**Background**

An online brand for radio-controlled cars needs a standard-size hobby servo to steer 1/10 scale models. It sells singly, as a spare and as an upgrade, and travels in a padded envelope. Most returns in this class are for stripped gears, sloppy steering, pulled-out leads and servos that don't fit the car.

**Goals**

- Stall torque of 0.61 N m and 0.14 s per 60° at 4.8 V.
- A working load of 1 kg on a horn hole 20 mm from the axis, in intermittent duty.
- Runs from a receiver supply of 4.8 to 6.6 V, and survives a short stall at 6.6 V.
- Travel of 90° each way, set by pulses at 50 Hz, with centre at 1.5 ms.
- Free play at the output of no more than 1°.
- Survives a 1 m drop in its envelope and a 20 N tug on the lead.

**Constraints**

- The car has a bay of 41 × 21 mm in a tray 3 mm thick. There is 32 mm of room below the tray's top face and 17 mm above it, output shaft included. The lead leaves at the output end, and the servo may be tipped in.
- Four mounting holes of 4.4 mm, at 49.7 × 10 mm.
- Horns have a 25-tooth spline, 5.9 mm across, a 2.6 mm self-tapping screw, and holes 10 to 20 mm out.
- The receiver has three 0.64 mm square pins at 2.54 mm pitch: ground, supply, signal.
- Mass up to 50 g.
- Dust and dirt; no water rating.
- 100,000 a year, at a factory cost of no more than €4 each.
- The maker has a toolroom, assembly lines, moulding presses, a machine shop with turning, milling and gear cutting, presses for sheet metal, and board assembly. Its suppliers cover die casting, sintering, cables, motors, bearings, fasteners, printing and plating.

---

**What the steering linkage asks**

One kilogram at 20 mm is 9.81 × 0.02 = 0.2 N m, a third of the stall torque. The worst case is a stall at 6.6 V. About 0.3 V is lost in lead and bridge, so the 0.63 N m that this drive gives at 4.8 V rises by 6.3/4.5, to about 0.88 N m. At a horn hole 10 mm out that is a pull of 88 N on the top of the shaft. Shaft, supports and teeth must bear this load.

**Folding the train into a 41 × 21 bay**

The body is 40.2 × 20.4 mm, which leaves 0.8 mm in length and 0.6 mm in width. A motor lying flat would need a crown or bevel gear to turn the drive upward. I stand a 16 × 17 mm brushed motor on end instead, so that every gear is a plain spur gear.

The motor gives 4.4 mN m stalled and 15,300 rpm at 4.8 V. The speed target then asks for about 215:1. Three meshes would need 6:1 each. With 10 teeth on the last pinion and a module of 0.6, the last wheel would be 36 mm across. Four meshes of 10:50, 11:49, 9:31 and 10:28 give 215:1 with an output wheel 17.6 mm across its tips.

Four meshes in a row would put motor and output 9 + 9 + 9 + 11.4 = 38.4 mm apart, too far for this body. So the train zigzags between two pins. The first and third gears share the middle pin, and the second turns on an end pin directly above the motor. Motor and output are then 20.4 mm apart.

**Getting a pin above a spinning pinion**

The end pin stands where the motor's pinion comes up. Hung from the cover alone, it would be a cantilever in a socket that holds only 2 mm of it. The middle case therefore carries a small bridge over the pinion, open on the side where the first gear meshes. The second gear is shaped like a hat: its crown, 7.8 mm wide inside, clears the 7.2 mm bridge by at least 0.3 mm. Both pins are hardened steel, 1.5 mm, pressed into the middle case and slipped into the cover.

**Nylon teeth at a €4 cost**

Metal gears would survive more, but four cut or sintered gears weigh heavily on €4. All four are moulded. Modules rise from 0.3 to 0.6 and engaged faces from 1 to 4.3 mm as the torque grows. At 0.88 N m the last mesh carries 0.88/0.0084 = 105 N, so the third and output gears are PA6 with 30% glass. In plain PA6 even thickened teeth on the second gear would see about 51 MPa at 6.6 V, against about 48 for conditioned nylon, so the first two gears are filled as well.

That thickening would come off the third gear's wheel and leave its teeth 0.646 mm thick at the base circle, with 104 MPa at 6.6 V, too close to the 110 that filled nylon bears. With 0.04 mm moved back they are 0.683 mm thick and see 104 × (0.646/0.683)² = 93 MPa. The second gear's teeth then see about 55.

Filled nylon grows about 0.2% in room air, or 0.015 mm at the second gear's tips, which would tighten the fine meshes. The first two gears are moulded that much small and conditioned before fitting. The growth depends on how the glass lies, so it has to be measured on the first mouldings. The motor pinion is brass, turned and hobbed, because only 0.5 mm is left between its bore and its tooth roots and it must grip a knurled shaft.

**One ball bearing, placed where the horn pulls**

The horn pulls up to 6.3 mm above the bearing's middle, and the lower support is 9 mm below it. The bearing takes 88 × 15.3/9 = 150 N and the lower support 62 N. The upper place gets a 6 × 10 × 3 ball bearing. A second one below would add cost, so there the output gear runs on a hollow boss of the middle case. With the last mesh pushing in the worst direction the boss sees about 165 N, or 12 MPa over 6.15 × 2.2 mm.

A lug on the output gear meets two posts in the cover at 95° each way, 5° beyond the commanded travel. At 0.88 N m the contact carries 0.88/0.0063 = 140 N.

**Reading the angle at the output**

A potentiometer geared off the train would add its own play to the reading. This one sits on the output axis, and its shaft rises through the hollow boss into a slot in the output gear, where crush ribs take up the last play. An analog amplifier closes the loop. It needs no program, which suits the price, but it has no stall cut-out of its own. Holding 0.2 N m puts roughly 0.2/0.61 × 1.65 A × 4.8 V = 2.6 W into the motor, so the duty must stay intermittent. Jammed at 6.6 V, the motor takes 2.2 A × 6.3 V = 14 W, enough to cause burns or a fire. So the board gets a cut-out: a timer averages the bridge's drive signals and switches the bridge off after about 2 s near full drive, until those signals end. In 2 s the motor takes 28 J, which warms its 4.8 g rotor by about 14 K. A turn of 180° under the working load takes about 0.6 s and doesn't trip it. A jam close to the wanted angle gives only part drive and may stay below the threshold, so threshold and timing have to be tested for heat. A resettable fuse would take voltage that the stall torque can't spare.

The board lies flat at the bottom. Motor tags and potentiometer legs are soldered straight into it, so the only wires are the three of the lead. A soft TPU grommet is moulded onto the lead and trapped in a notch of the end wall. It sits low, so that the servo can be tipped into the bay lead end first.

**Three mouldings that open straight**

At 100,000 a year moulding tools pay for themselves, and tools without slides keep them simple. The case splits at 4 and 24 mm above the underside. All three parts are PBT-GF30:

- The gear cover carries tabs, bearing seat, stops and upper pin sockets, and parts at the tabs' undersides. One half of its tool forms the bearing seat and both sockets, which keeps their centres true.
- The middle case is a deck with a deep bay below it. The barbs of the potentiometer's clips are formed by steel that comes down through windows in the deck.
- The bottom cover closes the bay and backs up the board.

Lips at both seams locate the parts and hinder dust. Four 1.8 × 28 mm screws from below clamp the stack and reach 5.8 mm into the gear cover. The label is die-cut PET film.

**Assembly and service**

With the middle case upside down, the potentiometer snaps in. The motor, pinion already pressed on, turns in its pocket until it drops onto a peg, and is glued. It seats both ways round, so a red dot shows the right one. The board, with its lead, is lowered over tags and legs and soldered from the open side.

The case is turned upright. The first gear slides in under the bridge, the pins are pressed in, and the second, output and third gears follow. Then come the bearing, both covers, the screws and the label. Four screws give access to the gears; the glued and soldered motor isn't meant to be replaced.

**Check against the brief**

- **Stall torque:** not yet shown. 4.1 mN m × 215 × 0.92⁴ = 0.63 N m at 4.8 V. That is only 3% over the target, and the 0.92 for each mesh is assumed, so it must be tested.
- **Speed:** not yet shown. 15,300/215 rpm is 427°/s, or 0.14 s per 60°, without load. There is no slack for the drag of the train and the rotor's run-up, so the motor must be faster at the same torque. By how much has to be worked out, and then it must be tested.
- **Working load:** met at 0.2 N m, a third of the calculated stall torque, intermittently. The time it can be held is to be tested.
- **Stall at 6.6 V:** met by calculation for the teeth, in a short stall. Their highest stress is in the third gear's wheel, at 84 MPa on 6 V and 84 × 6.3/5.7 = 93 MPa here, against 110. The wear of the first two gears and of the brass pinion is to be tested, and so is the cut-out that ends a long stall. Shaft, bearing, boss and stops aren't shown to hold: their stresses and the bearing's static rating have to be set against the loads above. With no slip clutch, a crash can still strip the teeth. That stays open: the brand has yet to say whether its cars have a servo saver in the steering, and without one the horn needs it.
- **Free play:** missed. It is about 1.3° at nominal sizes and an estimated 1.9° in the middle of the tolerances. Closer meshes would bind, and about one first mesh in a hundred may still come out tight. The current in the final test shows it. The output gear must run on a second ball bearing, without play in its seats, instead of the bare boss. Moulded seats scatter by 0.08 to 0.1 mm, so a plain press fit would be loose in some servos and squeeze so small a bearing in others; how to seat it has to be worked out. That takes away the boss's 0.08 mm of mean play, 0.08/8.4 rad = 0.5°, and leaves about 1.4°, so teeth and bores must be cut closer too; which, and at what cost, has to be worked out.
- **Travel and pulses:** travel met, 90° each way before the stops; pulse response, over the whole range of supply, to be tested.
- **Bay:** met in size. The body is 40.2 × 20.4 mm against 41 × 21, and 40.9 mm long over the grommet's outer flange; its soft sleeve has to go in by tipping, which is to be tested.
- **Room below and above the tray:** met, at 28.3 of 32 mm and 15.4 of 17 mm.
- **Holes, spline and plug:** met, with four 4.4 mm holes at 49.7 × 10 mm, 25 teeth 5.9 mm across, a 2.2 mm pilot for the 2.6 mm horn screw, and three sockets for 0.64 mm pins at 2.54 mm.
- **Mass:** met, at 43 g of 50.
- **Drop, lead tug and dust:** to be tested.
- **Cost:** not costed. Moulded gears, the analog board and tools without slides serve it; the second ball bearing, the closer teeth and bores and the cut-out add to it. The whole has to be priced against €4 before release.

The model that follows still has no second bearing, no recut teeth and bores and no faster motor. All three hold up its release, and so do the test of the cut-out and the other open points above.

design.py (build123d, millimetres) builds the pieces and their assembly, and ends with product, the parts list, where each made piece names the folder of its shop programs. Its other words: bodies: what moves as one, the first standing still; joins: how the copies of a body hold; joints: a tree, each at 0 in the pose drawn; couples: gears, screws, belts and cables; cables: drawn only; order: each copy with the way it comes from, and how far; show: about six seconds of the product at work; part_of: the larger machine; yearly: how many are made in a year; spec: the ratings, loads, sizes and flows of such a product; drives: what moves each axis; tools: tool points with their payload; tolerances: datums, sizes and fits that matter, by piece. Part 1 of 2:

FILE: design.py
"""Standard-size RC servo: 0.61 N m, 0.14 s per 60 degrees at 4.8 V, nylon gears, one ball bearing, 25-tooth spline."""
import math

from build123d import *


# ---- Fits; nylon has its sizes when conditioned
# The mouldings hold to 0.1 in general; the bores and seats of the gear train, on ground core pins, keep the closest bands of moulding
PIN_BAND, SEAT_BAND, BEARING_BAND = 0.065, 0.08, 0.1  # on 1.5, on 5 to 6 and on 10 across
CENTRE_ZONE = 0.12  # the circle in which the axes of the motor's pilot and the output's boss lie
PLAY = 0.12  # across a general fit
RUN_PLAY, END_PLAY = 0.03, 0.3  # of the compound gears on their pins, and along them
OUTPUT_PLAY, OUTPUT_END_PLAY = 0.06, 0.2  # of the output gear on its boss
PIN_PRESS, JOURNAL_PRESS = 0.015, 0.01  # light, so that no boss splits and the bearing comes off by hand
SLIP = 0.01  # the cover slips over pins and bearing, and clamps nothing
CRUSH, CRUSH_R = 0.09, 0.3  # half-round ribs that are this much too tight across
SWELL = 0.002  # filled nylon grows by about this in room air: gears 1 and 2 are moulded that much small, and conditioned before they are fitted

# ---- Case
LENGTH, WIDTH, HEIGHT = 40.2, 20.4, 39.8
CORNER_R = 1
WALL = 1.2
DRAFT = 0.55
SLOPE = math.tan(math.radians(DRAFT))
SHUT_OFF = 3  # the lean of steel that slides shut on steel
LOW_SEAM, BAND_Z, HIGH_SEAM = 4, 21.3, 24
BAND_STEP, BOTTOM_STEP = 0.15, 0.1
EDGE_R, FINE_R, SEAM_CHAMFER = 0.3, 0.2, 0.15
INSIDE_R, LEAD_IN = 0.4, 0.3  # in the mouldings' hollows and at the mouths of their seats
LIP_W, LIP_PLAY = 0.8, 0.1  # locating lips at both seams
LOW_LIP_H, HIGH_LIP_H, LIP_GAP = 0.6, 0.9, 7  # the gaps clear the motor and gear 2

# ---- Case screws, thread-forming, from below
SCREW_D, SCREW_L = 1.8, 28
SCREW_X, SCREW_Y = 17.8, 7.9
SCREW_SEAT_Z, SCREW_SEAT_D = 1.8, 3.6
SCREW_HOLE_D, SCREW_PILOT_D = 2, 1.6
PILOT_DEPTH_NOSE, PILOT_DEPTH_TAIL = 9.8, 11.3  # cored up to the shoulders
SCREW_BOSS_R, BLOCK_R = 2.1, 2
SCREWS = [(sx * SCREW_X, sy * SCREW_Y) for sx in (-1, 1) for sy in (-1, 1)]

# ---- Gear train, 215 : 1 in all, greased, with 1.3 degrees of free play at the output
# Module, pinion's teeth, wheel's teeth, form. A form is pressure angle, the pinion's profile shift (the wheel's is minus) and addendum
# in modules, and what comes off the thickness of the pinion's and the wheel's teeth, which adds up to the backlash.
# Root stress in pinion and wheel, stalled at 6 V; the filled nylon bears about 110 MPa when conditioned.
STAGE_1 = (0.3, 10, 50, (20, 0.4, 0.92, 0.03, 0.015))  # 19 and 27 MPa, the pinion in brass
STAGE_2 = (0.3, 11, 49, (25, 0.25, 1, 0, 0.03))  # 45 and 44 MPa
STAGE_3 = (0.45, 9, 31, (20, 0.45, 1, -0.01, 0.04))  # 50 and 84 MPa
STAGE_4 = (0.6, 10, 28, (25, 0.3, 0.9, 0.06, -0.03))  # 75 and 81 MPa


def centres(stage):
    return stage[0] * (stage[1] + stage[2]) / 2


OUTPUT_X = 10
MIDDLE_X = OUTPUT_X - centres(STAGE_4)
MOTOR_X = MIDDLE_X - centres(STAGE_1)
TRAVEL, STOP_ANGLE = 90, 95  # commanded, and to the end stops, each way

# ---- Heights and sizes of the gears, over a floor that is sunk below the seam
FLOOR_Z = 23
PIN_D, PIN_CHAMFER = 1.5, 0.15
MIDDLE_PIN_Z, MIDDLE_PIN_L = 21.5, 16
END_PIN_Z, END_PIN_L = 26.8, 11
GEAR_1_Z, GEAR_1_FACE, GEAR_1_H = 23.3, 1, 3.9
GEAR_2_Z, GEAR_2_FACE, GEAR_2_H = 24.9, 1.9, 10.6
CROWN_D, CROWN_BORE, CROWN_DEPTH, CROWN_T = 9.8, 7.8, 3.9, 1.2
GEAR_2_NECK_D, GEAR_2_PINION, GEAR_2_COLLAR_D, GEAR_2_COLLAR = 5.6, 3.85, 3.2, 0.25
GEAR_3_Z = GEAR_1_Z + GEAR_1_H
GEAR_3_PINION, GEAR_3_FACE = 4.6, 3.5
GEAR_3_RIM_D, GEAR_3_HUB_D, GEAR_3_RECESS = 9.8, 4.4, 1.5
GATES, WELL_D, WELL_DEPTH = 3, 1.8, 0.35  # a ring of gates on each compound gear, sunk so that their pips touch nothing
GEAR_1_GATE_R, GEAR_2_GATE_R, GEAR_3_GATE_R = 3.6, 5.3, 3.5
OUTPUT_Z, OUTPUT_FACE, OUTPUT_WEB = 27, 4.5, 1.5
OUTPUT_RIM_D, OUTPUT_HUB_D = 11.6, 8.6
OUTPUT_SHOULDER_D = 7
LUG_W, LUG_R, LUG_H = 2.4, 7.2, 3
PINION_Z, PINION_L, PINION_BORE, PINION_CHAMFER, PINION_LEAD_IN = 22.4, 2.5, 1.45, 0.15, 0.3
PINION_D = STAGE_1[0] * (STAGE_1[1] + 2 * sum(STAGE_1[3][1:3]))

# ---- Output: the standard 25-tooth servo spline, 5.9 across
SPLINE_TEETH, SPLINE_D, SPLINE_ROOT_D = 25, 5.9, 5.5
SPLINE_Z, SPLINE_TOP, SPLINE_CHAMFER = 40, 43.7, 0.3
HORN_HOLE_D = 2.2  # pilot for a 2.6 horn screw
HORN_HOLE_DEPTH = 7.5
HORN_INNER_R, HORN_OUTER_R = 10, 20  # the holes of the horn that the user fits

# ---- Ball bearing MR106ZZ
BEARING_BORE, BEARING_D, BEARING_W, BEARING_Z = 6, 10, 3, 35.9
INNER_RING_D, OUTER_RING_BORE = 7.2, 8.8
BEARING_RELIEF = 0.1

# ---- Gear cover
TAB_SPAN, TAB_W, TAB_T, TAB_Z, TAB_R = 56.2, 18, 2.5, 28.3, 0.6
MOUNT_PITCH_X, MOUNT_PITCH_Y, MOUNT_D = 49.7, 10, 4.4  # standard servo mounting holes
GUSSET_L, GUSSET_H, GUSSET_W, GUSSET_TOE = 3.7, 1.25, 1.1, 0.5
SHOULDER_Z, NOSE_Z, NOSE_KINK_X, TAIL_Z, TAIL_KINK_X = 37.8, 34.8, -2, 35.5, 17.2
ROOF_W, ROOF_Z = 18, 38.4
ROOF_START_X, ROOF_END_X = 0.5, 19
HOOD_Z, HOOD_FOOT_X, HOOD_BROW_X, HOOD_END_X = 38.3, -19.3, -17.2, -1.3
PANEL_RIM, PANEL_DEPTH = 0.4, 0.25
PAD_L, PAD_W, PAD_X, PAD_Z = 11, 17.1, -11.5, 39.15
LABEL_L, LABEL_W, LABEL_T, LABEL_R = 10.4, 16.4, 0.1, 0.5
BUTTON_D, BUTTON_Z, CHANNEL_D = 4.8, 39.2, 6.8
TURRET_D, TURRET_TOP_D, TURRET_HOLE_D = 12.9, 11.2, 6.4
GATE_X, GATE_W, GATE_H, GATE_PROUD = 0.4, 0.9, 2.9, 0.2
CEILING_Z = SHOULDER_Z - WALL
SOCKET_BOSS_D, SOCKET_TOP = 4, 38.1
SCALLOP_D, SCALLOP_Z = 18.4, OUTPUT_Z + OUTPUT_FACE + 0.4  # room for the output gear's tips
STOP_T, STOP_INNER_R, STOP_Z, BUTTRESS_L = 1.4, 5.4, SCALLOP_Z + 0.2, 3.2

# ---- Motor, 16 x 17
MOTOR_D, MOTOR_L, MOTOR_Z = 16, 17, 20.7
MOTOR_NOSE_D, MOTOR_NOSE_H, MOTOR_TAIL_D, MOTOR_TAIL_H = 5, 1.5, 4.5, 1.6
MOTOR_CAN_T, MOTOR_END_T, MOTOR_EDGE_R = 2.2, 1.5, 0.6
MOTOR_CAP_D, MOTOR_CAP_PROUD = 14.6, 0.6  # the plastic end cap keeps the steel can off the board's tracks
MOTOR_SHAFT_D, ARMATURE_D, ARMATURE_L = 1.5, 11, 10
MOTOR_TAG_Y, MOTOR_TAG_W, MOTOR_TAG_T, MOTOR_TAG_L = 5.4, 1.2, 0.3, 2
PEG_HOLE_D, PEG_H, PEG_OFFSET = 1.5, 1, 5.6
PEG_D, PEG_TIP_D = PEG_HOLE_D - PLAY, 1

# ---- Potentiometer, 11 square, 5 kilohm, on long legs that reach the board
POT_Z = MOTOR_Z
POT_W, POT_H, POT_BUSH_D, POT_BUSH_H = 11, 5.5, 4.5, 3
POT_SHAFT_D, POT_SHAFT_L, POT_FLATS, POT_FLAT_L = 3.5, 13, 2.4, 4.2
POT_LEG_Y, POT_LEG_PITCH, POT_LEG_W, POT_LEG_T, POT_TIP_W, POT_TIP_L = 4.6, 2.5, 1.4, 0.3, 0.7, 2
SLOT_TOP = POT_Z + POT_SHAFT_L + 0.6  # the output gear never pushes on the shaft's end
SLOT_CRUSH, SLOT_RIB_L, SLOT_RIB_PITCH = 0.05, 3.7, 1.6

# ---- Middle case, inside
DECK_Z = FLOOR_Z - 1.3
BAY_L, BAY_W = 37.7, 17.9  # at the open end
RIB_T = 1
THRUST_PAD_D = 4
BRIDGE_D, BRIDGE_CAP_D, BRIDGE_ROOF_Z, BRIDGE_ROOF_D, BRIDGE_WINDOW = 7.2, 4.4, 26.1, 4.6, 1
BRIDGE_TOP = GEAR_2_Z + CROWN_DEPTH
BOSS_D, BOSS_FOOT_D, BOSS_BORE = 6.15, 6.6, 3.9
OUTPUT_BORE = BOSS_D + OUTPUT_PLAY
BOSS_TOP = OUTPUT_Z + OUTPUT_FACE - OUTPUT_WEB - OUTPUT_END_PLAY
CRADLE_T, CRADLE_ANGLE, CRADLE_Z = 1.2, 48, 12
FENCE_L, FENCE_H, FENCE_RIB_PITCH = 7, 3.5, 5.6
GRIP_Z = POT_Z - 2  # the crush ribs on the potentiometer end here
CLIP_W, CLIP_T, CLIP_BARB, CLIP_NOSE, CLIP_WINDOW = 3.2, 0.9, 0.32, 1.5, 1
CLIP_Z = POT_Z - POT_H - PLAY

# ---- Bottom cover
BOTTOM_DRAFT, BOTTOM_CHAMFER = 1, 0.4
NOTCH, NOTCH_H, NOTCH_TAPER = 4.65, 1.3, 15
BOTTOM_T, BOARD_RIB_Y = 1, 7.2
LEDGE_REACH, LEDGE_PLAY = 3.2, 0.2  # corner ledges that back up the board and the motor, without holding the seam open

# ---- Board
BOARD_T = 1
BOARD_TOP = MOTOR_Z - MOTOR_L
BOARD_Z = BOARD_TOP - BOARD_T
BOARD_X0, BOARD_X1, BOARD_W = -17.7, 16.9, 15.6
BOARD_NOTCH_X, BOARD_NOTCH_Y, BOARD_R = 15.4, 5.5, 0.6
BOARD_HOLE_D, TAG_HOLE_D, LEG_HOLE_D, WIRE_HOLE_D = 4.9, 1.4, 1.1, 0.8
LEAD_PADS = [(14.2, y) for y in (-2.2, 0, 2.2)]  # ground, supply, signal
POT_PADS = [(OUTPUT_X + k * POT_LEG_PITCH, POT_LEG_Y) for k in (-1, 0, 1)]  # high end, wiper, low end

# ---- Grommet, moulded onto the lead, and low enough to swing into the 41 long bay of a tray 3 thick
LEAD_Z, WIRE_D = BOARD_TOP + 0.8, 1.1
NECK_W, NECK_H, NECK_SQUEEZE = 6, 2.6, 0.3
FLANGE_W = 7.6
INNER_FLANGE_H, INNER_FLANGE_T, OUTER_FLANGE_H, OUTER_FLANGE_T = 4.6, 1.2, 3.8, 0.8
SLEEVE_L, SLEEVE_W, SLEEVE_H = 2.6, 5, 2.3
GROMMET_GAP = LENGTH / 2 - BOTTOM_STEP - BAY_L / 2  # between the flanges: the wall at the seam

# ---- Plug: three-way JR-type servo socket, 2.54 pitch, for 0.64 square pins
PLUG_L, PLUG_W, PLUG_T, PLUG_PITCH, PLUG_CHAMFER = 14, 7.8, 2.6, 2.54, 0.5
COLLAR_L, COLLAR_STEP, COLLAR_BACK_L = 4.6, 0.15, 6.2
LATCH_X, LATCH_L, LATCH_DEPTH = 8, 2.2, 0.4
CAVITY, PIN_HOLE, PLUG_NOSE = 1.6, 0.9, 1
CONTACT_L, CRIMP_L = 11, 4
PLUG_AT, PLUG_HEADING, PLUG_ROLL = (-22.4, -25.6), -56, 43
PLUG_Z = (PLUG_W / 2 + COLLAR_STEP) * math.sin(math.radians(PLUG_ROLL)) + (PLUG_T / 2 + COLLAR_STEP) * math.cos(math.radians(PLUG_ROLL))
# The lead's middle wire: x, y, z and the roll of the ribbon, which turns on edge behind the case; 150 of its 250 are laid out
LEAD_PATH = [(28, 1, 4.2, 30), (32, 6, 3.2, 70), (32, 15, 2, 90), (24, 25, 1.9, 90), (10, 29, 1.9, 90), (-2, 26.5, 1.9, 90),
             (-10, 22.8, 1.9, 90), (-21, 15.8, 1.9, 85), (-26.8, 10, 1.9, 75), (-31.2, 0.8, 1.9, 75), (-31.3, -7.2, 1.9, 72),
             (-28.8, -15.2, 2.3, 65), (-25.7, -20.8, 3.2, 52)]

BASE = (Align.CENTER, Align.CENTER, Align.MIN)
HANG = (Align.CENTER, Align.CENTER, Align.MAX)


def level(z):
    return Plane.XY.offset(z)


def polar(r, angle):
    return r * math.cos(angle), r * math.sin(angle)


def rings(builder, z):
    """The full circles of a piece at height z."""
    return builder.edges().filter_by_position(Axis.Z, z - 0.01, z + 0.01).filter_by(lambda e: e.is_closed)


def teeth(stage, wheel):
    """Involute outline of a stage's wheel or pinion, with round roots and a tooth on +x."""
    module, count = stage[0], stage[2 if wheel else 1]
    pressure_angle, pinion_shift, pinion_addendum, off_pinion, off_wheel = stage[3]
    shift, thinning, addendum = (-pinion_shift, off_wheel, 1) if wheel else (pinion_shift, off_pinion, pinion_addendum)
    alpha, pitch_r, step = math.radians(pressure_angle), module * count / 2, 2 * math.pi / count
    base_r, tip_r, root_r = pitch_r * math.cos(alpha), pitch_r + module * (addendum + shift), pitch_r - module * (1.25 - shift)
    foot_r = max(base_r, root_r + 0.3 * module)

    def flank(r, side, turned=0):
        lean = math.acos(base_r / r)
        half = (math.pi / 2 + 2 * shift * math.tan(alpha) - thinning / module) / count + math.tan(alpha) - alpha - math.tan(lean) + lean
        return polar(r, turned + side * half)

    radii = (foot_r, (foot_r + tip_r) / 2, tip_r)
    with BuildLine(mode=Mode.PRIVATE) as tooth:
        ThreePointArc(*(flank(r, -1) for r in radii))
        Line(flank(tip_r, -1), flank(tip_r, 1))
        ThreePointArc(*(flank(r, 1) for r in reversed(radii)))
        ThreePointArc(flank(foot_r, 1), polar(root_r, step / 2), flank(foot_r, -1, step))
    with BuildSketch(mode=Mode.PRIVATE) as outline:
        make_face([edge.rotate(Axis.Z, k * 360 / count) for k in range(count) for edge in tooth.edges()])
    return outline.sketch


def seat(x, d, mouth, floor, lead_in=LEAD_IN):
    """The room for a pin or a bearing: a plain blind hole with a lead-in."""
    with BuildPart(mode=Mode.PRIVATE) as hole:
        with Locations(Plane((x, 0, mouth), z_dir=(0, 0, floor - mouth))):
            Cylinder(d / 2, abs(floor - mouth), align=BASE)
            Cone(d / 2 + lead_in, d / 2, lead_in, align=BASE)
    return hole.part


def bay(length, width, reach, z0, z1, draft=DRAFT, rounded=False):
    """A room that opens at z0 and narrows toward z1, with a block left round each screw."""
    with BuildPart(mode=Mode.PRIVATE) as room:
        for z, inset in ((z0, 0), (z1, abs(z1 - z0) * math.tan(math.radians(draft)))):
            with BuildSketch(level(z)):
                Rectangle(length - 2 * inset, width - 2 * inset)
                with GridLocations(2 * (SCREW_X + reach), 2 * (SCREW_Y + reach), 2, 2):
                    RectangleRounded(4 * reach + 2 * inset, 4 * reach + 2 * inset, BLOCK_R + inset, mode=Mode.SUBTRACT)
        loft(ruled=True)
        if rounded:
            fillet(room.edges().filter_by_position(Axis.Z, z1 - 0.01, z1 + 0.01), INSIDE_R)
    return room.part


def shoulder_line(inset):
    """Side view of the cover's shoulders, which fall toward both ends."""
    end, low = LENGTH / 2 + 1, HIGH_SEAM - 1
    nose = NOSE_Z - (SHOULDER_Z - NOSE_Z) / (NOSE_KINK_X + LENGTH / 2)
    tail = TAIL_Z - (SHOULDER_Z - TAIL_Z) / (LENGTH / 2 - TAIL_KINK_X)
    with BuildSketch(Plane.XZ, mode=Mode.PRIVATE) as side:
        Polygon((-end, low), (end, low), (end, tail - inset), (TAIL_KINK_X, SHOULDER_Z - inset), (NOSE_KINK_X, SHOULDER_Z - inset), (-end, nose - inset), align=None)
    return side.sketch


def cover_room():
    """The gear chamber, which follows the cover's outside at one wall."""
    with BuildPart(mode=Mode.PRIVATE) as room:
        add(bay(LENGTH - 2 * WALL, WIDTH - 2 * WALL, SCREW_BOSS_R, HIGH_SEAM, CEILING_Z))
        extrude(shoulder_line(WALL), WIDTH, both=True, mode=Mode.INTERSECT)
        with Locations((OUTPUT_X, 0, HIGH_SEAM)):
            Cone(SCALLOP_D / 2, SCALLOP_D / 2 - SLOPE * (SCALLOP_Z - HIGH_SEAM), SCALLOP_Z - HIGH_SEAM, align=BASE)
        # Under the hood, under its sloping end between the screws, and under the label pad
        low, block_x = NOSE_Z - 2, SCREW_X - SCREW_BOSS_R - 0.2
        with BuildSketch(level(low)):
            Rectangle(block_x, ROOF_W - 2 * WALL + 0.2, align=(Align.MAX, Align.CENTER))
        extrude(amount=CEILING_Z - low, taper=1)
        for z, x0, width in ((low + 0.6, HOOD_FOOT_X + 0.8, 2 * (SCREW_Y - SCREW_BOSS_R) - 0.4), (CEILING_Z, HOOD_BROW_X + 0.6, 2 * (SCREW_Y - SCREW_BOSS_R) - 0.6)):
            with BuildSketch(level(z)):
                with Locations((PAD_X, 0)):
                    Rectangle(PAD_X - x0, width, align=(Align.MAX, Align.CENTER))
        loft(ruled=True)
        x0, x1 = 0.2 - block_x, PAD_X + PAD_L / 2 - WALL
        with BuildSketch(level(CEILING_Z)):
            with Locations(((x0 + x1) / 2, 0)):
                RectangleRounded(x1 - x0, PAD_W - 2 * WALL, 0.6)
        extrude(amount=PAD_Z - WALL - CEILING_Z, taper=3)
        fillet(room.edges().group_by(Axis.Z)[-1], INSIDE_R)
    return room.part


def make_gear_cover():
    with BuildPart() as cover:
        # Walls, drafted both ways from the tabs' undersides, and the falling shoulders
        with BuildSketch(level(TAB_Z)) as waist:
            RectangleRounded(LENGTH, WIDTH, CORNER_R)
        extrude(amount=SHOULDER_Z + 1 - TAB_Z, taper=DRAFT)
        extrude(shoulder_line(0), WIDTH, both=True, mode=Mode.INTERSECT)
        upper = cover.edges().filter_by(lambda e: e.bounding_box().min.Z > NOSE_Z - 0.5)
        fillet(upper - upper.filter_by(Axis.Y).filter_by_position(Axis.X, NOSE_KINK_X - 1, TAIL_KINK_X + 1), EDGE_R)
        extrude(waist.sketch, HIGH_SEAM - TAB_Z, taper=DRAFT)
        chamfer(cover.edges().group_by(Axis.Z)[0], SEAM_CHAMFER)

        # Roof over the output gear
        with BuildPart() as roof:
            with BuildSketch(level(TAIL_Z - 0.5)):
                with Locations(((ROOF_START_X + ROOF_END_X) / 2, 0)):
                    RectangleRounded(ROOF_END_X - ROOF_START_X + 0.2, ROOF_W + 0.2, 0.6)
            extrude(amount=ROOF_Z - TAIL_Z + 0.5, taper=1.5)
            fillet(roof.edges().group_by(Axis.Z)[-1], FINE_R)

        # Hood over the first gears, with its sloping end
        with BuildPart() as hood:
            for z, x0, width in ((NOSE_Z - 0.3, HOOD_FOOT_X, ROOF_W + 0.2), (HOOD_Z, HOOD_BROW_X, ROOF_W)):
                with BuildSketch(level(z)):
                    with Locations(((x0 + HOOD_END_X) / 2, 0)):
                        Rectangle(HOOD_END_X - x0, width)
            loft(ruled=True)
            fillet([e for e in hood.edges() if e.center().X < HOOD_BROW_X and e.bounding_box().size.Z > 1], EDGE_R + 0.1)

        # Sunk panel, ring channel and the button over the middle pin
        with BuildSketch(level(HOOD_Z)):
            with Locations((HOOD_END_X - PANEL_RIM, 0)):
                Rectangle(HOOD_END_X - PANEL_RIM - PAD_X - PAD_L / 2 + 0.2, ROOF_W - 2 * PANEL_RIM, align=(Align.MAX, Align.CENTER))
            with Locations((MIDDLE_X, 0)):
                Circle(CHANNEL_D / 2 + PANEL_RIM, mode=Mode.SUBTRACT)
        extrude(amount=-PANEL_DEPTH, mode=Mode.SUBTRACT)
        with Locations((MIDDLE_X, 0, SHOULDER_Z)):
            Cone(CHANNEL_D / 2 - 0.1, CHANNEL_D / 2 + 0.1, 1, align=BASE, mode=Mode.SUBTRACT)
        with BuildPart() as button:
            with Locations((MIDDLE_X, 0, SHOULDER_Z)):
                Cone(BUTTON_D / 2 + 0.05, BUTTON_D / 2, BUTTON_Z - SHOULDER_Z, align=BASE)
            fillet(button.edges().filter_by(GeomType.CIRCLE).sort_by(Axis.Z)[-1], EDGE_R)

        # Label pad
        with BuildSketch(level(HOOD_Z - PANEL_DEPTH)):
            with Locations((PAD_X, 0)):
                RectangleRounded(PAD_L, PAD_W, EDGE_R)
        extrude(amount=PAD_Z - HOOD_Z + PANEL_DEPTH, taper=3)
        fillet(cover.edges().filter_by_position(Axis.Z, PAD_Z - 0.01, PAD_Z + 0.01), FINE_R)

        # Turret
        with BuildPart() as turret:
            with Locations((OUTPUT_X, 0, ROOF_Z)):
                Cone(TURRET_D / 2, TURRET_TOP_D / 2, HEIGHT - ROOF_Z, align=BASE)
            fillet(turret.edges().filter_by(GeomType.CIRCLE).sort_by(Axis.Z)[-1], EDGE_R)

        # Mounting tabs with their holes, the blends at their roots, and blunt gussets
        tab_top = TAB_Z + TAB_T
        with BuildPart() as tabs:
            with BuildSketch(level(TAB_Z)):
                RectangleRounded(TAB_SPAN, TAB_W, TAB_R)
            extrude(amount=TAB_T, taper=1)
            fillet(tabs.edges().group_by(Axis.Z)[-1], EDGE_R)
            with Locations((0, 0, TAB_Z)), GridLocations(MOUNT_PITCH_X, MOUNT_PITCH_Y, 2, 2):
                Cone(MOUNT_D / 2, MOUNT_D / 2 + 0.04, TAB_T, align=BASE, mode=Mode.SUBTRACT)
            fillet(rings(tabs, tab_top), FINE_R)
        with BuildSketch(Plane.XZ):
            span = LENGTH - 2 * SLOPE * TAB_T + 2 * EDGE_R
            with Locations((0, tab_top)):
                Rectangle(span, EDGE_R, align=(Align.CENTER, Align.MIN))
            with Locations((0, tab_top + EDGE_R)), GridLocations(span, 0, 2, 1):
                Circle(EDGE_R, mode=Mode.SUBTRACT)
        extrude(amount=TAB_W / 2 - EDGE_R - 0.1, both=True)
        with BuildPart() as gussets:
            with BuildSketch(Plane.XZ):
                toe, wall, foot = LENGTH / 2 + GUSSET_L, LENGTH / 2 - 0.2, tab_top - GUSSET_TOE
                side = [(toe + GUSSET_TOE, foot), (toe - GUSSET_TOE, tab_top + GUSSET_TOE), (wall, tab_top + GUSSET_H)]
                Polygon(*side, *[(-x, z) for x, z in reversed(side)], align=None)
            extrude(amount=GUSSET_W / 2, both=True)
            fillet([e for e in gussets.edges() if e.center().Z > foot + 0.1 and abs(e.center().Y) > 0.1], FINE_R)

        # Stub of the edge gate
        with BuildSketch(level(TAB_Z)):
            with Locations((GATE_X, -WIDTH / 2)):
                Rectangle(GATE_W, 2 * GATE_PROUD)
        extrude(amount=GATE_H, taper=1)

        # Gear chamber, and the bosses for the pins and the bearing
        add(cover_room(), mode=Mode.SUBTRACT)
        for x, z, top in ((MIDDLE_X, GEAR_3_Z + GEAR_3_PINION + GEAR_3_FACE + END_PLAY, CEILING_Z), (MOTOR_X, GEAR_2_Z + GEAR_2_H + END_PLAY, PAD_Z - WALL)):
            with Locations((x, 0, z)):
                Cone(SOCKET_BOSS_D / 2 - 0.1, SOCKET_BOSS_D / 2, top - z, align=BASE)
            add(seat(x, PIN_D + SLIP, z, SOCKET_TOP), mode=Mode.SUBTRACT)
        with Locations((OUTPUT_X, 0, BEARING_Z)):
            Cone(BEARING_D / 2 + WALL, BEARING_D / 2 + WALL + 0.1, CEILING_Z - BEARING_Z, align=BASE)

        # End stops for the output gear's lug, each with a buttress behind it
        with BuildSketch(level(CEILING_Z)):
            for side in (-1, 1):
                for across, behind in ((WIDTH / 2 - WALL / 2 - STOP_INNER_R, STOP_T), (STOP_T, BUTTRESS_L)):
                    with Locations(Location((OUTPUT_X, 0), side * STOP_ANGLE)), Locations((STOP_INNER_R, side * (LUG_W + behind) / 2)):
                        Rectangle(across, behind, align=(Align.MIN, Align.CENTER))
        extrude(amount=STOP_Z - CEILING_Z, taper=DRAFT)

        # Bearing seat, relieved over the inner ring, and the shaft's hole
        seat_top = BEARING_Z + BEARING_W
        add(seat(OUTPUT_X, BEARING_D + 2 * SLIP, BEARING_Z, seat_top), mode=Mode.SUBTRACT)
        with BuildSketch(Plane.XZ.shift_origin((OUTPUT_X, 0, 0))):
            Polygon((0, seat_top), (OUTER_RING_BORE / 2, seat_top), (OUTER_RING_BORE / 2 - 0.1, seat_top + BEARING_RELIEF),
                    (TURRET_HOLE_D / 2 + 0.02, seat_top + BEARING_RELIEF), (TURRET_HOLE_D / 2, HEIGHT), (0, HEIGHT), align=None)
        revolve(axis=Axis((OUTPUT_X, 0, 0), (0, 0, 1)), mode=Mode.SUBTRACT)

        # Pilot holes for the case screws
        for x, y in SCREWS:
            depth = PILOT_DEPTH_TAIL if x > 0 else PILOT_DEPTH_NOSE
            with Locations((x, y, HIGH_SEAM)):
                Cone(SCREW_PILOT_D / 2, SCREW_PILOT_D / 2 - SLOPE * depth, depth, align=BASE, mode=Mode.SUBTRACT)
                Cone(SCREW_HOLE_D / 2, SCREW_PILOT_D / 2 - 0.05, 2 * LEAD_IN, align=BASE, mode=Mode.SUBTRACT)
    return cover.part


def clip_windows():
    """The steel that comes down through the deck to form the barbs of the potentiometer's clips."""
    with BuildPart(mode=Mode.PRIVATE) as blades:
        for side in (-1, 1):
            with BuildSketch(level(CLIP_Z)):
                with Locations((OUTPUT_X, side * (POT_W / 2 + PLAY - CLIP_WINDOW / 2))):
                    Rectangle(CLIP_W + 0.1, CLIP_WINDOW)
            extrude(amount=FLOOR_Z - CLIP_Z, taper=-SHUT_OFF)
    return blades.part


def bridge_side():
    """The drafted plane at which the bridge opens toward gear 1."""
    return Plane((MOTOR_X + BRIDGE_WINDOW, 0, FLOOR_Z), z_dir=(1, 0, 2 * SLOPE))


def make_middle_case():
    with BuildPart() as case:
        # Wall, and the band between it and the cover's seam
        with BuildSketch(level(BAND_Z)):
            RectangleRounded(LENGTH, WIDTH, CORNER_R)
        extrude(amount=LOW_SEAM - BAND_Z, taper=DRAFT)
        with BuildSketch(level(BAND_Z)):
            RectangleRounded(LENGTH - 2 * BAND_STEP, WIDTH - 2 * BAND_STEP, CORNER_R - BAND_STEP)
        extrude(amount=HIGH_SEAM - BAND_Z, taper=DRAFT)
        chamfer(case.edges().group_by(Axis.Z)[-1], SEAM_CHAMFER)

        # All that follows is inside
        add(bay(BAY_L, BAY_W, SCREW_BOSS_R, LOW_SEAM, DECK_Z, rounded=True), mode=Mode.SUBTRACT)

        # Sunk floor of the gear chamber, and the lips that locate the gear cover
        inner_l, inner_w = (size - 2 * (WALL + LIP_PLAY + LIP_W) for size in (LENGTH, WIDTH))
        add(bay(inner_l, inner_w, SCREW_BOSS_R, HIGH_SEAM, FLOOR_Z, 4, rounded=True), mode=Mode.SUBTRACT)
        with BuildSketch(level(HIGH_SEAM)):
            with GridLocations(0, inner_w + LIP_W, 1, 2):
                Rectangle(2 * (SCREW_X - SCREW_BOSS_R - 0.3), LIP_W)
            with GridLocations(inner_l + LIP_W, 0, 2, 1):
                Rectangle(LIP_W, 2 * (SCREW_Y - SCREW_BOSS_R - 0.3))
            Rectangle(LENGTH, LIP_GAP, align=(Align.MAX, Align.CENTER), mode=Mode.SUBTRACT)
        extrude(amount=HIGH_LIP_H, taper=4)

        # Bridge over the motor's pinion, open toward gear 1, with the end pin's post
        with BuildPart():
            with Locations((MOTOR_X, 0, FLOOR_Z)):
                Cone(BRIDGE_D / 2, BRIDGE_D / 2 - 0.1, BRIDGE_ROOF_Z + WALL - FLOOR_Z, align=BASE)
            split(bisect_by=bridge_side(), keep=Keep.BOTTOM)
        with Locations((MOTOR_X, 0, BRIDGE_ROOF_Z)):
            Cone(BRIDGE_CAP_D / 2, BRIDGE_CAP_D / 2 - 0.15, BRIDGE_TOP - BRIDGE_ROOF_Z, align=BASE)

        # Thrust pad of gear 1, and the hollow boss that the output gear runs on
        with Locations((MIDDLE_X, 0, FLOOR_Z)):
            Cone(THRUST_PAD_D / 2 + 0.1, THRUST_PAD_D / 2, GEAR_1_Z - FLOOR_Z, align=BASE)
        with BuildSketch(Plane.XZ.shift_origin((OUTPUT_X, 0, 0))):
            Polygon((0, FLOOR_Z), (BOSS_FOOT_D / 2, FLOOR_Z), (BOSS_FOOT_D / 2 - 0.1, OUTPUT_Z - 0.4), (BOSS_D / 2, OUTPUT_Z), (BOSS_D / 2, BOSS_TOP - LEAD_IN),
                    (BOSS_D / 2 - LEAD_IN, BOSS_TOP), (0, BOSS_TOP), align=None)
        revolve(axis=Axis((OUTPUT_X, 0, 0), (0, 0, 1)))

        # Motor seat: a ring, the middle pin's boss, three ribs and a pad with the peg that takes the motor's torque
        with BuildSketch(level(DECK_Z)):
            with Locations((MOTOR_X, 0)):
                Circle(BRIDGE_D / 2 + 0.2)
                Rectangle(RIB_T, BAY_W)
                Rectangle(BAY_L / 2 + MOTOR_X, RIB_T, align=(Align.MAX, Align.CENTER))
            with Locations((MOTOR_X - PEG_OFFSET, 0)):
                Circle(PEG_D / 2 + 0.5)
            with Locations((MIDDLE_X, 0)):
                Circle(THRUST_PAD_D / 2)
        extrude(amount=MOTOR_Z - DECK_Z)
        with Locations((MOTOR_X - PEG_OFFSET, 0, MOTOR_Z)):
            Cone(PEG_TIP_D / 2, PEG_D / 2, PEG_H, align=HANG)

        # Motor pocket: a curved wall and three guide ribs, in which the motor turns freely until it drops onto the peg
        pocket_r = (MOTOR_D + PLAY) / 2
        with BuildSketch(level(DECK_Z)):
            with Locations((MOTOR_X, 0)):
                Circle(pocket_r + CRADLE_T)
                Circle(pocket_r, mode=Mode.SUBTRACT)
                Rectangle(2 * MOTOR_D, 2 * MOTOR_D, align=(Align.MIN, Align.CENTER), mode=Mode.INTERSECT)
                Rectangle(2 * MOTOR_D, 2 * pocket_r * math.sin(math.radians(CRADLE_ANGLE)), mode=Mode.INTERSECT)
                with PolarLocations(pocket_r, 3, 90, 270):
                    Rectangle(1.2, RIB_T + 0.3, align=(Align.MIN, Align.CENTER))
        extrude(amount=CRADLE_Z - DECK_Z, taper=DRAFT)

        # Potentiometer's seat, which also stiffens the deck under the boss, and two fences whose crush ribs keep it from turning
        with BuildSketch(level(DECK_Z)):
            with Locations((OUTPUT_X, 0)), GridLocations(POT_W + PLAY + RIB_T, 0, 2, 1):
                Rectangle(RIB_T, FENCE_L)
        extrude(amount=-FENCE_H, taper=1)
        with BuildSketch(level(DECK_Z)):
            with Locations((OUTPUT_X, 0)):
                Rectangle(POT_W + RIB_T, FENCE_L)
        extrude(amount=POT_Z - DECK_Z, taper=1)
        with Locations((OUTPUT_X, 0, POT_Z)), GridLocations(POT_W - CRUSH + 2 * CRUSH_R, FENCE_RIB_PITCH, 2, 2):
            Cylinder(CRUSH_R, POT_Z - GRIP_Z, align=HANG)

        # Its two clips, which lean with their windows
        face, barb = POT_W / 2 + PLAY, POT_W / 2 - CLIP_BARB
        lean = (DECK_Z - CLIP_Z) * math.tan(math.radians(SHUT_OFF))
        for side in (-1, 1):
            for z, inner, outer, width in ((DECK_Z, barb, face + CLIP_T + lean, CLIP_W + 0.15), (CLIP_Z, barb, face + CLIP_T, CLIP_W),
                                           (CLIP_Z - 0.4, barb + 0.01, face + CLIP_T - 0.01, CLIP_W - 0.02), (CLIP_Z - CLIP_NOSE, face, face + CLIP_T - 0.05, CLIP_W - 0.1)):
                with BuildSketch(level(z)):
                    with Locations((OUTPUT_X, side * (inner + outer) / 2)):
                        Rectangle(width, outer - inner)
            loft(ruled=True)
        add(clip_windows(), mode=Mode.SUBTRACT)

        # Bores: motor pilot, potentiometer pilot, blind pin sockets
        pilot_r, pilot_top = (MOTOR_NOSE_D + RUN_PLAY) / 2, MOTOR_Z + MOTOR_NOSE_H + 0.2
        with BuildSketch(Plane.XZ.shift_origin((MOTOR_X, 0, 0))):
            Polygon((0, MOTOR_Z), (pilot_r + LEAD_IN, MOTOR_Z), (pilot_r, MOTOR_Z + LEAD_IN), (pilot_r, pilot_top), (BRIDGE_ROOF_D / 2, BRIDGE_ROOF_Z), (0, BRIDGE_ROOF_Z), align=None)
        revolve(axis=Axis((MOTOR_X, 0, 0), (0, 0, 1)), mode=Mode.SUBTRACT)
        bush_r, bush_top = (POT_BUSH_D + PLAY) / 2, POT_Z + POT_BUSH_H + 0.1
        with BuildSketch(Plane.XZ.shift_origin((OUTPUT_X, 0, 0))):
            Polygon((0, POT_Z), (bush_r + LEAD_IN, POT_Z), (bush_r, POT_Z + LEAD_IN), (bush_r, bush_top), (BOSS_BORE / 2 + 0.06, bush_top + 0.4), (BOSS_BORE / 2, BOSS_TOP), (0, BOSS_TOP), align=None)
        revolve(axis=Axis((OUTPUT_X, 0, 0), (0, 0, 1)), mode=Mode.SUBTRACT)
        for x, floor, top in ((MIDDLE_X, MIDDLE_PIN_Z, GEAR_1_Z), (MOTOR_X, END_PIN_Z, BRIDGE_TOP)):
            add(seat(x, PIN_D - PIN_PRESS, top, floor, PIN_CHAMFER), mode=Mode.SUBTRACT)

        # Screw holes, cored from both ends, and the grommet's notch
        half = (HIGH_SEAM - LOW_SEAM) / 2
        with Locations(*[(x, y, LOW_SEAM + half) for x, y in SCREWS]):
            Cone(SCREW_HOLE_D / 2, SCREW_HOLE_D / 2 + SLOPE * half, half, align=BASE, mode=Mode.SUBTRACT)
            Cone(SCREW_HOLE_D / 2 + SLOPE * half, SCREW_HOLE_D / 2, half, align=HANG, mode=Mode.SUBTRACT)
        with BuildSketch(Plane.YZ.offset(LENGTH / 2)):
            with Locations((0, LEAD_Z)):
                Trapezoid(NECK_W + 0.1, NECK_H, 89)
        extrude(amount=-2 * WALL, mode=Mode.SUBTRACT)
    return case.part


def make_bottom_cover():
    with BuildPart() as tray:
        with BuildSketch(level(LOW_SEAM)):
            RectangleRounded(LENGTH - 2 * BOTTOM_STEP, WIDTH - 2 * BOTTOM_STEP, CORNER_R)
        extrude(amount=-LOW_SEAM, taper=BOTTOM_DRAFT)
        chamfer(tray.edges().group_by(Axis.Z)[0], BOTTOM_CHAMFER)

        # Recessed corners for the screw heads
        with BuildSketch():
            with GridLocations(LENGTH, WIDTH, 2, 2):
                RectangleRounded(2 * NOTCH + 0.2, 2 * NOTCH + 0.2, 2.1)
        extrude(amount=NOTCH_H, taper=NOTCH_TAPER, mode=Mode.SUBTRACT)

        # All that follows is inside or underneath
        inner_l, inner_w = BAY_L - 2 * (LIP_PLAY + LIP_W), BAY_W - 2 * (LIP_PLAY + LIP_W)
        ledge_z = BOARD_Z - LEDGE_PLAY
        add(bay(inner_l, inner_w, LEDGE_REACH, ledge_z, BOTTOM_T, BOTTOM_DRAFT, rounded=True), mode=Mode.SUBTRACT)
        add(bay(inner_l, inner_w, SCREW_BOSS_R, LOW_SEAM, ledge_z, 0), mode=Mode.SUBTRACT)

        # Lips that enter the middle case, and a rib under each long edge of the board
        with BuildSketch(level(LOW_SEAM)):
            with GridLocations(0, inner_w + LIP_W, 1, 2):
                Rectangle(2 * (SCREW_X - SCREW_BOSS_R - 0.15), LIP_W)
            with Locations((-(inner_l + LIP_W) / 2, 0)):
                Rectangle(LIP_W, 2 * (SCREW_Y - SCREW_BOSS_R - 0.3))
            with Locations((MOTOR_X, 0)):
                Rectangle(LIP_GAP, WIDTH, mode=Mode.SUBTRACT)
                Rectangle(WIDTH, LIP_GAP, mode=Mode.SUBTRACT)
        extrude(amount=LOW_LIP_H, taper=4)
        with BuildSketch(level(BOTTOM_T)):
            with GridLocations(0, BOARD_RIB_Y + BAY_W / 2, 1, 2):
                Rectangle(RIB_T, BAY_W / 2 - BOARD_RIB_Y)
        extrude(amount=ledge_z - BOTTOM_T, taper=BOTTOM_DRAFT)

        # Room for the grommet's inner flange, and the lower part of its notch
        with Locations((BAY_L / 2, 0, LEAD_Z - INNER_FLANGE_H / 2 - 0.1)):
            Box(2 * INNER_FLANGE_T, FLANGE_W + 0.2, INNER_FLANGE_H, align=(Align.MAX, Align.CENTER, Align.MIN), mode=Mode.SUBTRACT)
        with Locations((LENGTH / 2, 0, LEAD_Z)):
            Box(4 * WALL, NECK_W + 0.05, NECK_H, mode=Mode.SUBTRACT)

        # Screw holes with their seats
        with Locations(*[(x, y, SCREW_SEAT_Z) for x, y in SCREWS]):
            Cone(SCREW_HOLE_D / 2, SCREW_HOLE_D / 2 + 0.04, LOW_SEAM - SCREW_SEAT_Z, align=BASE, mode=Mode.SUBTRACT)
            Cylinder(SCREW_SEAT_D / 2, SCREW_SEAT_Z - NOTCH_H, align=HANG, mode=Mode.SUBTRACT)
    return tray.part


def pin_bore(z0, z1):
    """A gear's running bore with a lead-in at each end."""
    r, lead = (PIN_D + RUN_PLAY) / 2, PIN_CHAMFER
    with BuildSketch(Plane.XZ, mode=Mode.PRIVATE) as bore:
        Polygon((0, z0), (r + lead, z0), (r, z0 + lead), (r, z1 - lead), (r + lead, z1), (0, z1), align=None)
    return bore.sketch


def gate_wells(r):
    """The dimples in a wheel's underside in which its gates break off."""
    with BuildPart(mode=Mode.PRIVATE) as wells:
        with PolarLocations(r, GATES):
            Cone(WELL_D / 2, WELL_D / 2 - WELL_DEPTH, WELL_DEPTH, align=BASE)
    return wells.part


def make_gear_1():
    # Thin wheel with its pinion on top
    with BuildPart() as gear:
        extrude(teeth(STAGE_1, wheel=True), GEAR_1_FACE)
        extrude(teeth(STAGE_2, wheel=False), GEAR_1_H)
        revolve(pin_bore(0, GEAR_1_H), Axis.Z, mode=Mode.SUBTRACT)
        add(gate_wells(GEAR_1_GATE_R), mode=Mode.SUBTRACT)
    return gear.part


def make_gear_2():
    # Hat-shaped: the wheel is the brim, the crown covers the bridge and carries the pinion
    with BuildPart() as gear:
        extrude(teeth(STAGE_2, wheel=True), GEAR_2_FACE)
        extrude(teeth(STAGE_3, wheel=False), GEAR_2_H - GEAR_2_COLLAR)
        Cylinder(GEAR_2_COLLAR_D / 2, GEAR_2_H, align=BASE)
        Cone(CROWN_D / 2 + 0.05, CROWN_D / 2 - 0.05, CROWN_DEPTH + CROWN_T, align=BASE)
        fillet(rings(gear, CROWN_DEPTH + CROWN_T), 2 * INSIDE_R)
        fillet(rings(gear, GEAR_2_FACE), INSIDE_R)
        Cone(GEAR_2_NECK_D / 2 + 0.1, GEAR_2_NECK_D / 2, GEAR_2_H - GEAR_2_COLLAR - GEAR_2_PINION, align=BASE)
        Cone(CROWN_BORE / 2 + 0.05, CROWN_BORE / 2 - 0.05, CROWN_DEPTH, align=BASE, mode=Mode.SUBTRACT)
        fillet(rings(gear, CROWN_DEPTH) + rings(gear, CROWN_DEPTH + CROWN_T).sort_by(SortBy.RADIUS)[:1], INSIDE_R)
        revolve(pin_bore(CROWN_DEPTH, GEAR_2_H), Axis.Z, mode=Mode.SUBTRACT)
        add(gate_wells(GEAR_2_GATE_R), mode=Mode.SUBTRACT)
    return gear.part


def make_gear_3():
    # Wheel on top, cored between hub and rim, where its gates lie; the pinion points down and runs on gear 1
    top = GEAR_3_PINION + GEAR_3_FACE
    with BuildPart() as gear:
        extrude(teeth(STAGE_4, wheel=False), GEAR_3_PINION)
        extrude(level(GEAR_3_PINION) * teeth(STAGE_3, wheel=True), GEAR_3_FACE)
        with BuildSketch(level(top)):
            Circle(GEAR_3_RIM_D / 2)
            Circle(GEAR_3_HUB_D / 2, mode=Mode.SUBTRACT)
        extrude(amount=-GEAR_3_RECESS, taper=10, mode=Mode.SUBTRACT)
        fillet(rings(gear, top - GEAR_3_RECESS), INSIDE_R)
        revolve(pin_bore(0, top), Axis.Z, mode=Mode.SUBTRACT)
    return gear.part


def make_output_gear():
    web_z, journal_z, spline_z, top = OUTPUT_FACE - OUTPUT_WEB, BEARING_Z - OUTPUT_Z, SPLINE_Z - OUTPUT_Z, SPLINE_TOP - OUTPUT_Z
    with BuildPart() as gear:
        # Wheel, cored from below between rim and hub
        extrude(teeth(STAGE_4, wheel=True), OUTPUT_FACE)
        with BuildSketch():
            Circle(OUTPUT_RIM_D / 2)
            Circle(OUTPUT_HUB_D / 2, mode=Mode.SUBTRACT)
        extrude(amount=web_z, taper=2, mode=Mode.SUBTRACT)
        fillet(rings(gear, web_z), INSIDE_R)

        # Shoulder and journal for the bearing, with a lead-in, and the stop lug
        journal_r, journal_top = (BEARING_BORE + JOURNAL_PRESS) / 2, journal_z + BEARING_W
        with BuildSketch(Plane.XZ):
            Polygon((0, OUTPUT_FACE), (OUTPUT_SHOULDER_D / 2 + 0.1, OUTPUT_FACE), (OUTPUT_SHOULDER_D / 2, journal_z), (journal_r, journal_z),
                    (journal_r, journal_top), (SPLINE_D / 2 + SLIP, spline_z), (0, spline_z), align=None)
        revolve(axis=Axis.Z)
        fillet(rings(gear, OUTPUT_FACE), INSIDE_R)
        with BuildSketch(level(OUTPUT_FACE)):
            Rectangle(LUG_R, LUG_W, align=(Align.MIN, Align.CENTER))
        extrude(amount=LUG_H, taper=DRAFT)

        # Spline, with rounded crests and roots
        with BuildPart():
            step, pitch_r = 2 * math.pi / SPLINE_TEETH, (SPLINE_D + SPLINE_ROOT_D) / 4
            with BuildLine(mode=Mode.PRIVATE) as serration:
                for at, d in ((0, SPLINE_D), (step / 2, SPLINE_ROOT_D)):
                    ThreePointArc(polar(pitch_r, at - step / 4), polar(d / 2, at), polar(pitch_r, at + step / 4))
            with BuildSketch(level(spline_z)):
                make_face([edge.rotate(Axis.Z, k * 360 / SPLINE_TEETH) for k in range(SPLINE_TEETH) for edge in serration.edges()])
            extrude(amount=top - spline_z)
            with Locations((0, 0, top)):
                Cone(SPLINE_D / 2 - SPLINE_CHAMFER + 4, SPLINE_D / 2 - SPLINE_CHAMFER, 4, align=HANG, mode=Mode.INTERSECT)
        with Locations((0, 0, top)):
            Cone(HORN_HOLE_D / 2 - SLOPE * HORN_HOLE_DEPTH, HORN_HOLE_D / 2, HORN_HOLE_DEPTH, align=HANG, mode=Mode.SUBTRACT)
            Cone(HORN_HOLE_D / 2 - 0.1, HORN_HOLE_D / 2 + 0.25, 0.35, align=HANG, mode=Mode.SUBTRACT)

        # Bore that runs on the deck's boss, and the slot for the potentiometer's flats, with crush ribs that take up the last of its play
        Cylinder(OUTPUT_BORE / 2, web_z, align=BASE, mode=Mode.SUBTRACT)
        Cone(OUTPUT_BORE / 2 + LEAD_IN, OUTPUT_BORE / 2, LEAD_IN, align=BASE, mode=Mode.SUBTRACT)
        with BuildSketch(level(web_z)):
            Circle(POT_SHAFT_D / 2 + PLAY)
            Rectangle(2 * POT_SHAFT_D, POT_FLATS + RUN_PLAY, mode=Mode.INTERSECT)
        extrude(amount=SLOT_TOP - OUTPUT_Z - web_z, mode=Mode.SUBTRACT)
        chamfer(gear.edges().filter_by_position(Axis.Z, web_z - 0.01, web_z + 0.01).filter_by(GeomType.LINE), LEAD_IN)
        with Locations((0, 0, SLOT_TOP - OUTPUT_Z)), GridLocations(SLOT_RIB_PITCH, POT_FLATS - SLOT_CRUSH + 2 * CRUSH_R, 2, 2):
            Cylinder(CRUSH_R, SLOT_RIB_L, align=HANG)
    return gear.part


def make_motor_pinion():
    # Brass, pressed on the motor's knurled shaft; the teeth are chamfered where gear 1 drops into them
    with BuildPart() as pinion:
        extrude(teeth(STAGE_1, wheel=False), PINION_L)
        with Locations((0, 0, PINION_L)):
            Cone(PINION_D / 2 - PINION_LEAD_IN + PINION_L, PINION_D / 2 - PINION_LEAD_IN, PINION_L, align=HANG, mode=Mode.INTERSECT)
        Cylinder(PINION_BORE / 2, PINION_L, align=BASE, mode=Mode.SUBTRACT)
        Cone(PINION_BORE / 2 + PINION_CHAMFER, PINION_BORE / 2, PINION_CHAMFER, align=BASE, mode=Mode.SUBTRACT)
    return pinion.part


def make_board():
    # Component side up, origin on the case's centre; it is fitted component side down
    with BuildPart() as board:
        with BuildSketch() as outline:
            with Locations(((BOARD_X0 + BOARD_X1) / 2, 0)):
                Rectangle(BOARD_X1 - BOARD_X0, 2 * BOARD_NOTCH_Y)
            Rectangle(2 * BOARD_NOTCH_X, BOARD_W)
            fillet(outline.vertices(), BOARD_R)
            with Locations((MOTOR_X, 0)):
                Circle(BOARD_HOLE_D / 2, mode=Mode.SUBTRACT)
                with GridLocations(0, 2 * MOTOR_TAG_Y, 1, 2):
                    Circle(TAG_HOLE_D / 2, mode=Mode.SUBTRACT)
            for pads, d in ((LEAD_PADS, WIRE_HOLE_D), (POT_PADS, LEG_HOLE_D)):
                with Locations(*[(x, -y) for x, y in pads]):
                    Circle(d / 2, mode=Mode.SUBTRACT)
        extrude(amount=BOARD_T)
    return board.part


def make_grommet():
    # Origin on the wall's inner face, the lead along x
    with BuildPart() as grommet:
        with BuildSketch(Plane.YZ):
            RectangleRounded(NECK_W - 0.05, NECK_H + NECK_SQUEEZE, 0.3)
        extrude(amount=GROMMET_GAP)
        for x, height, thickness in ((-INNER_FLANGE_T, INNER_FLANGE_H, INNER_FLANGE_T), (GROMMET_GAP, OUTER_FLANGE_H, OUTER_FLANGE_T)):
            with BuildSketch(Plane.YZ.offset(x)):
                RectangleRounded(FLANGE_W, height, 0.8)
            extrude(amount=thickness)
        with BuildSketch(Plane.YZ.offset(GROMMET_GAP + OUTER_FLANGE_T)):
            RectangleRounded(SLEEVE_W + 0.6, SLEEVE_H + 0.6, 1.3)
        extrude(amount=SLEEVE_L, taper=math.degrees(math.atan(0.3 / SLEEVE_L)))
        with BuildSketch(Plane.YZ):
            SlotOverall(3 * WIRE_D, WIRE_D)
        extrude(amount=WIDTH, both=True, mode=Mode.SUBTRACT)
    return grommet.part


def make_label():
    """Self-adhesive film, its print left off."""
    with BuildPart() as label:
        with BuildSketch():
            RectangleRounded(LABEL_L, LABEL_W, LABEL_R)
        extrude(amount=LABEL_T)
    return label.part

# ---- Bought parts


def make_motor():
    # Can, magnets and end cap; origin on the front face
    with BuildPart() as can:
        Cylinder(MOTOR_D / 2, MOTOR_L - MOTOR_CAP_PROUD, align=HANG)
        fillet(can.edges().filter_by(GeomType.CIRCLE).sort_by(Axis.Z)[-1], MOTOR_EDGE_R)
        Cylinder(MOTOR_CAP_D / 2, MOTOR_L, align=HANG)
        Cylinder(MOTOR_NOSE_D / 2, MOTOR_NOSE_H, align=BASE)
        chamfer(can.edges().filter_by(GeomType.CIRCLE).sort_by(Axis.Z)[-1], 0.3)
        with Locations((0, 0, -MOTOR_L)):
            Cylinder(MOTOR_TAIL_D / 2, MOTOR_TAIL_H, align=HANG)
            with GridLocations(0, 2 * MOTOR_TAG_Y, 1, 2):
                Box(MOTOR_TAG_W, MOTOR_TAG_T, MOTOR_TAG_L, align=HANG)
        with Locations((0, 0, -MOTOR_END_T)):
            Cylinder(MOTOR_D / 2 - MOTOR_CAN_T, MOTOR_L - 2 * MOTOR_END_T, align=HANG, mode=Mode.SUBTRACT)
        with Locations((0, 0, MOTOR_NOSE_H)):
            Cylinder(MOTOR_SHAFT_D / 2 + 0.02, MOTOR_NOSE_H + MOTOR_L + 0.8, align=HANG, mode=Mode.SUBTRACT)
        with GridLocations(2 * PEG_OFFSET, 0, 2, 1):
            Cylinder(PEG_HOLE_D / 2, PEG_H + 0.2, align=HANG, mode=Mode.SUBTRACT)
    return can.part


def make_motor_rotor():
    # Shaft, armature and commutator; the knurl under the pinion is left plain
    with BuildPart() as rotor:
        with Locations((0, 0, -MOTOR_L - 0.7)):
            Cylinder(MOTOR_SHAFT_D / 2, MOTOR_L + 0.7 + PINION_Z + PINION_L - MOTOR_Z, align=BASE)
        chamfer(rotor.edges().filter_by(GeomType.CIRCLE).sort_by(Axis.Z)[-1], 0.15)
        with Locations((0, 0, -MOTOR_END_T - 0.1)):
            Cylinder(MOTOR_NOSE_D / 2 - 0.5, MOTOR_L - 2 * MOTOR_END_T - 0.2, align=HANG)
        with Locations((0, 0, -MOTOR_END_T - 1)):
            Cylinder(ARMATURE_D / 2, ARMATURE_L, align=HANG)
    return rotor.part


def make_potentiometer():
    # Origin on the face that lies on its seat
    with BuildPart() as pot:
        with BuildSketch():
            RectangleRounded(POT_W, POT_W, 1)
        extrude(amount=-POT_H)
        chamfer(pot.edges().group_by(Axis.Z)[-1], 0.3)
        Cylinder(POT_BUSH_D / 2, POT_BUSH_H, align=BASE)
        # Legs with pointed tips, and shoulders that the board stops on
        with BuildSketch(Plane.XZ.offset(-POT_LEG_Y)):
            with Locations((0, BOARD_TOP - POT_Z)), GridLocations(POT_LEG_PITCH, 0, 3, 1):
                Rectangle(POT_LEG_W, POT_Z - POT_H - BOARD_TOP, align=(Align.CENTER, Align.MIN))
                Polygon((-POT_TIP_W / 2, 0), (-POT_TIP_W / 2, 0.4 - POT_TIP_L), (0, -POT_TIP_L), (POT_TIP_W / 2, 0.4 - POT_TIP_L), (POT_TIP_W / 2, 0), align=None)
        extrude(amount=POT_LEG_T / 2, both=True)
        with Locations((0, 0, -POT_H + 1)):
            Cylinder(POT_SHAFT_D / 2 + 0.03, POT_H + POT_BUSH_H, align=BASE, mode=Mode.SUBTRACT)
            Cylinder(POT_W / 2 - 1.2, POT_H - 2.5, align=BASE, mode=Mode.SUBTRACT)
    return pot.part


def make_potentiometer_shaft():
    # Flatted shaft with the wiper's carrier
    with BuildPart() as shaft:
        with Locations((0, 0, -POT_H + 1.05)):
            Cylinder(POT_SHAFT_D / 2, POT_SHAFT_L + POT_H - 1.05, align=BASE)
            Cylinder(POT_W / 2 - 1.5, POT_H - 2.6, align=BASE)
        with Locations((0, 0, POT_SHAFT_L)), GridLocations(0, POT_FLATS + POT_SHAFT_D, 1, 2):
            Box(2 * POT_SHAFT_D, POT_SHAFT_D, POT_FLAT_L, align=HANG, mode=Mode.SUBTRACT)
        chamfer(shaft.edges().group_by(Axis.Z)[-1], 0.3)
    return shaft.part


def make_bearing_outer_ring():
    # With its shields
    with BuildPart() as ring:
        Cylinder(BEARING_D / 2, BEARING_W, align=BASE)
        chamfer(ring.edges().filter_by(GeomType.CIRCLE), 0.15)
        Cylinder(OUTER_RING_BORE / 2, BEARING_W, align=BASE, mode=Mode.SUBTRACT)
        with Locations((0, 0, 0.15)):
            Cylinder(OUTER_RING_BORE / 2, BEARING_W - 0.3, align=BASE)
        Cylinder(INNER_RING_D / 2 + 0.03, BEARING_W, align=BASE, mode=Mode.SUBTRACT)
    return ring.part


def make_bearing_inner_ring():
    # Pressed onto the journal, down to the shoulder
    with BuildPart() as ring:
        Cylinder(INNER_RING_D / 2, BEARING_W, align=BASE)
        Cylinder(BEARING_BORE / 2, BEARING_W, align=BASE, mode=Mode.SUBTRACT)
        chamfer(ring.edges().filter_by(GeomType.CIRCLE).group_by(SortBy.RADIUS)[0], 0.15)
    return ring.part


def make_pin(length):
    # Hardened and ground
    with BuildPart() as pin:
        Cylinder(PIN_D / 2, length, align=BASE)
        chamfer(pin.edges().filter_by(GeomType.CIRCLE), PIN_CHAMFER)
    return pin.part


def make_case_screw():
    # Pan head with a cross recess, thread-forming
    head_r, head_h, point = 0.95 * SCREW_D, 0.83 * SCREW_D, 0.8 * SCREW_D
    with BuildPart() as screw:
        with BuildSketch(Plane.XZ):
            Polygon((0, -SCREW_L), (0.2, -SCREW_L), (SCREW_D / 2, point - SCREW_L), (SCREW_D / 2, 0), (head_r, 0), (head_r, 0.58 * head_h), (0.7 * head_r, head_h), (0, head_h), align=None)
        revolve(axis=Axis.Z)
        with BuildSketch(level(head_h)):
            Rectangle(SCREW_D, 0.45)
            Rectangle(0.45, SCREW_D)
        extrude(amount=-0.9, mode=Mode.SUBTRACT)
    return screw.part


def make_plug():
    """Origin in the middle of the wires' end, the mouth toward +x."""
    start = (Align.MIN, Align.CENTER, Align.CENTER)
    with BuildPart() as plug:
        Box(PLUG_L, PLUG_W, PLUG_T, align=start)
        chamfer(plug.edges().filter_by(Axis.X).group_by(Axis.Z)[0], PLUG_CHAMFER)
        chamfer(plug.faces().sort_by(Axis.X)[-1].edges(), EDGE_R)
        Box(COLLAR_L, PLUG_W + 2 * COLLAR_STEP, PLUG_T + 2 * COLLAR_STEP, align=start)
        Box(COLLAR_BACK_L, PLUG_W, PLUG_T / 2 + COLLAR_STEP, align=(Align.MIN, Align.CENTER, Align.MIN))
        with BuildSketch(Plane.XZ):
            with Locations((LATCH_X + LATCH_L / 2, PLUG_T / 2 - LATCH_DEPTH / 2)):
                Trapezoid(LATCH_L, LATCH_DEPTH, 50, rotation=180)
        extrude(amount=PLUG_W, both=True, mode=Mode.SUBTRACT)
        with GridLocations(0, PLUG_PITCH, 1, 3):
            Box(PLUG_L - PLUG_NOSE, CAVITY, CAVITY, align=start, mode=Mode.SUBTRACT)
            Box(PLUG_L, PIN_HOLE, PIN_HOLE, align=start, mode=Mode.SUBTRACT)
            with Locations((LATCH_X + LATCH_L / 2, 0, 0)):
                Box(LATCH_L / 2, CAVITY - 0.2, PLUG_T, align=BASE, mode=Mode.SUBTRACT)
    return plug.part


def make_contact():
    # Crimped socket; origin at its nose
    end = (Align.MAX, Align.CENTER, Align.CENTER)
    with BuildPart() as contact:
        Box(CONTACT_L, CAVITY - 0.04, CAVITY - 0.04, align=end)
        Box(CONTACT_L - CRIMP_L - 0.5, 0.7, 0.7, align=end, mode=Mode.SUBTRACT)
        with Locations((CRIMP_L - CONTACT_L, 0, 0)):
            Cylinder(WIRE_D / 2 + 0.02, CRIMP_L, rotation=(0, -90, 0), align=BASE, mode=Mode.SUBTRACT)
    return contact.part


def meshed(stage, wheel_angle, toward):
    """The angle at which a stage's pinion, lying in direction `toward` from the wheel, meets it tooth in gap."""
    return (toward + 180 - (180 - stage[2] * (toward - wheel_angle)) / stage[1]) % 360


GEAR_3_ANGLE = meshed(STAGE_4, 0, 180)
GEAR_2_ANGLE = meshed(STAGE_3, GEAR_3_ANGLE, 180)
GEAR_1_ANGLE = meshed(STAGE_2, GEAR_2_ANGLE, 0)
PINION_ANGLE = meshed(STAGE_1, GEAR_1_ANGLE, 180)
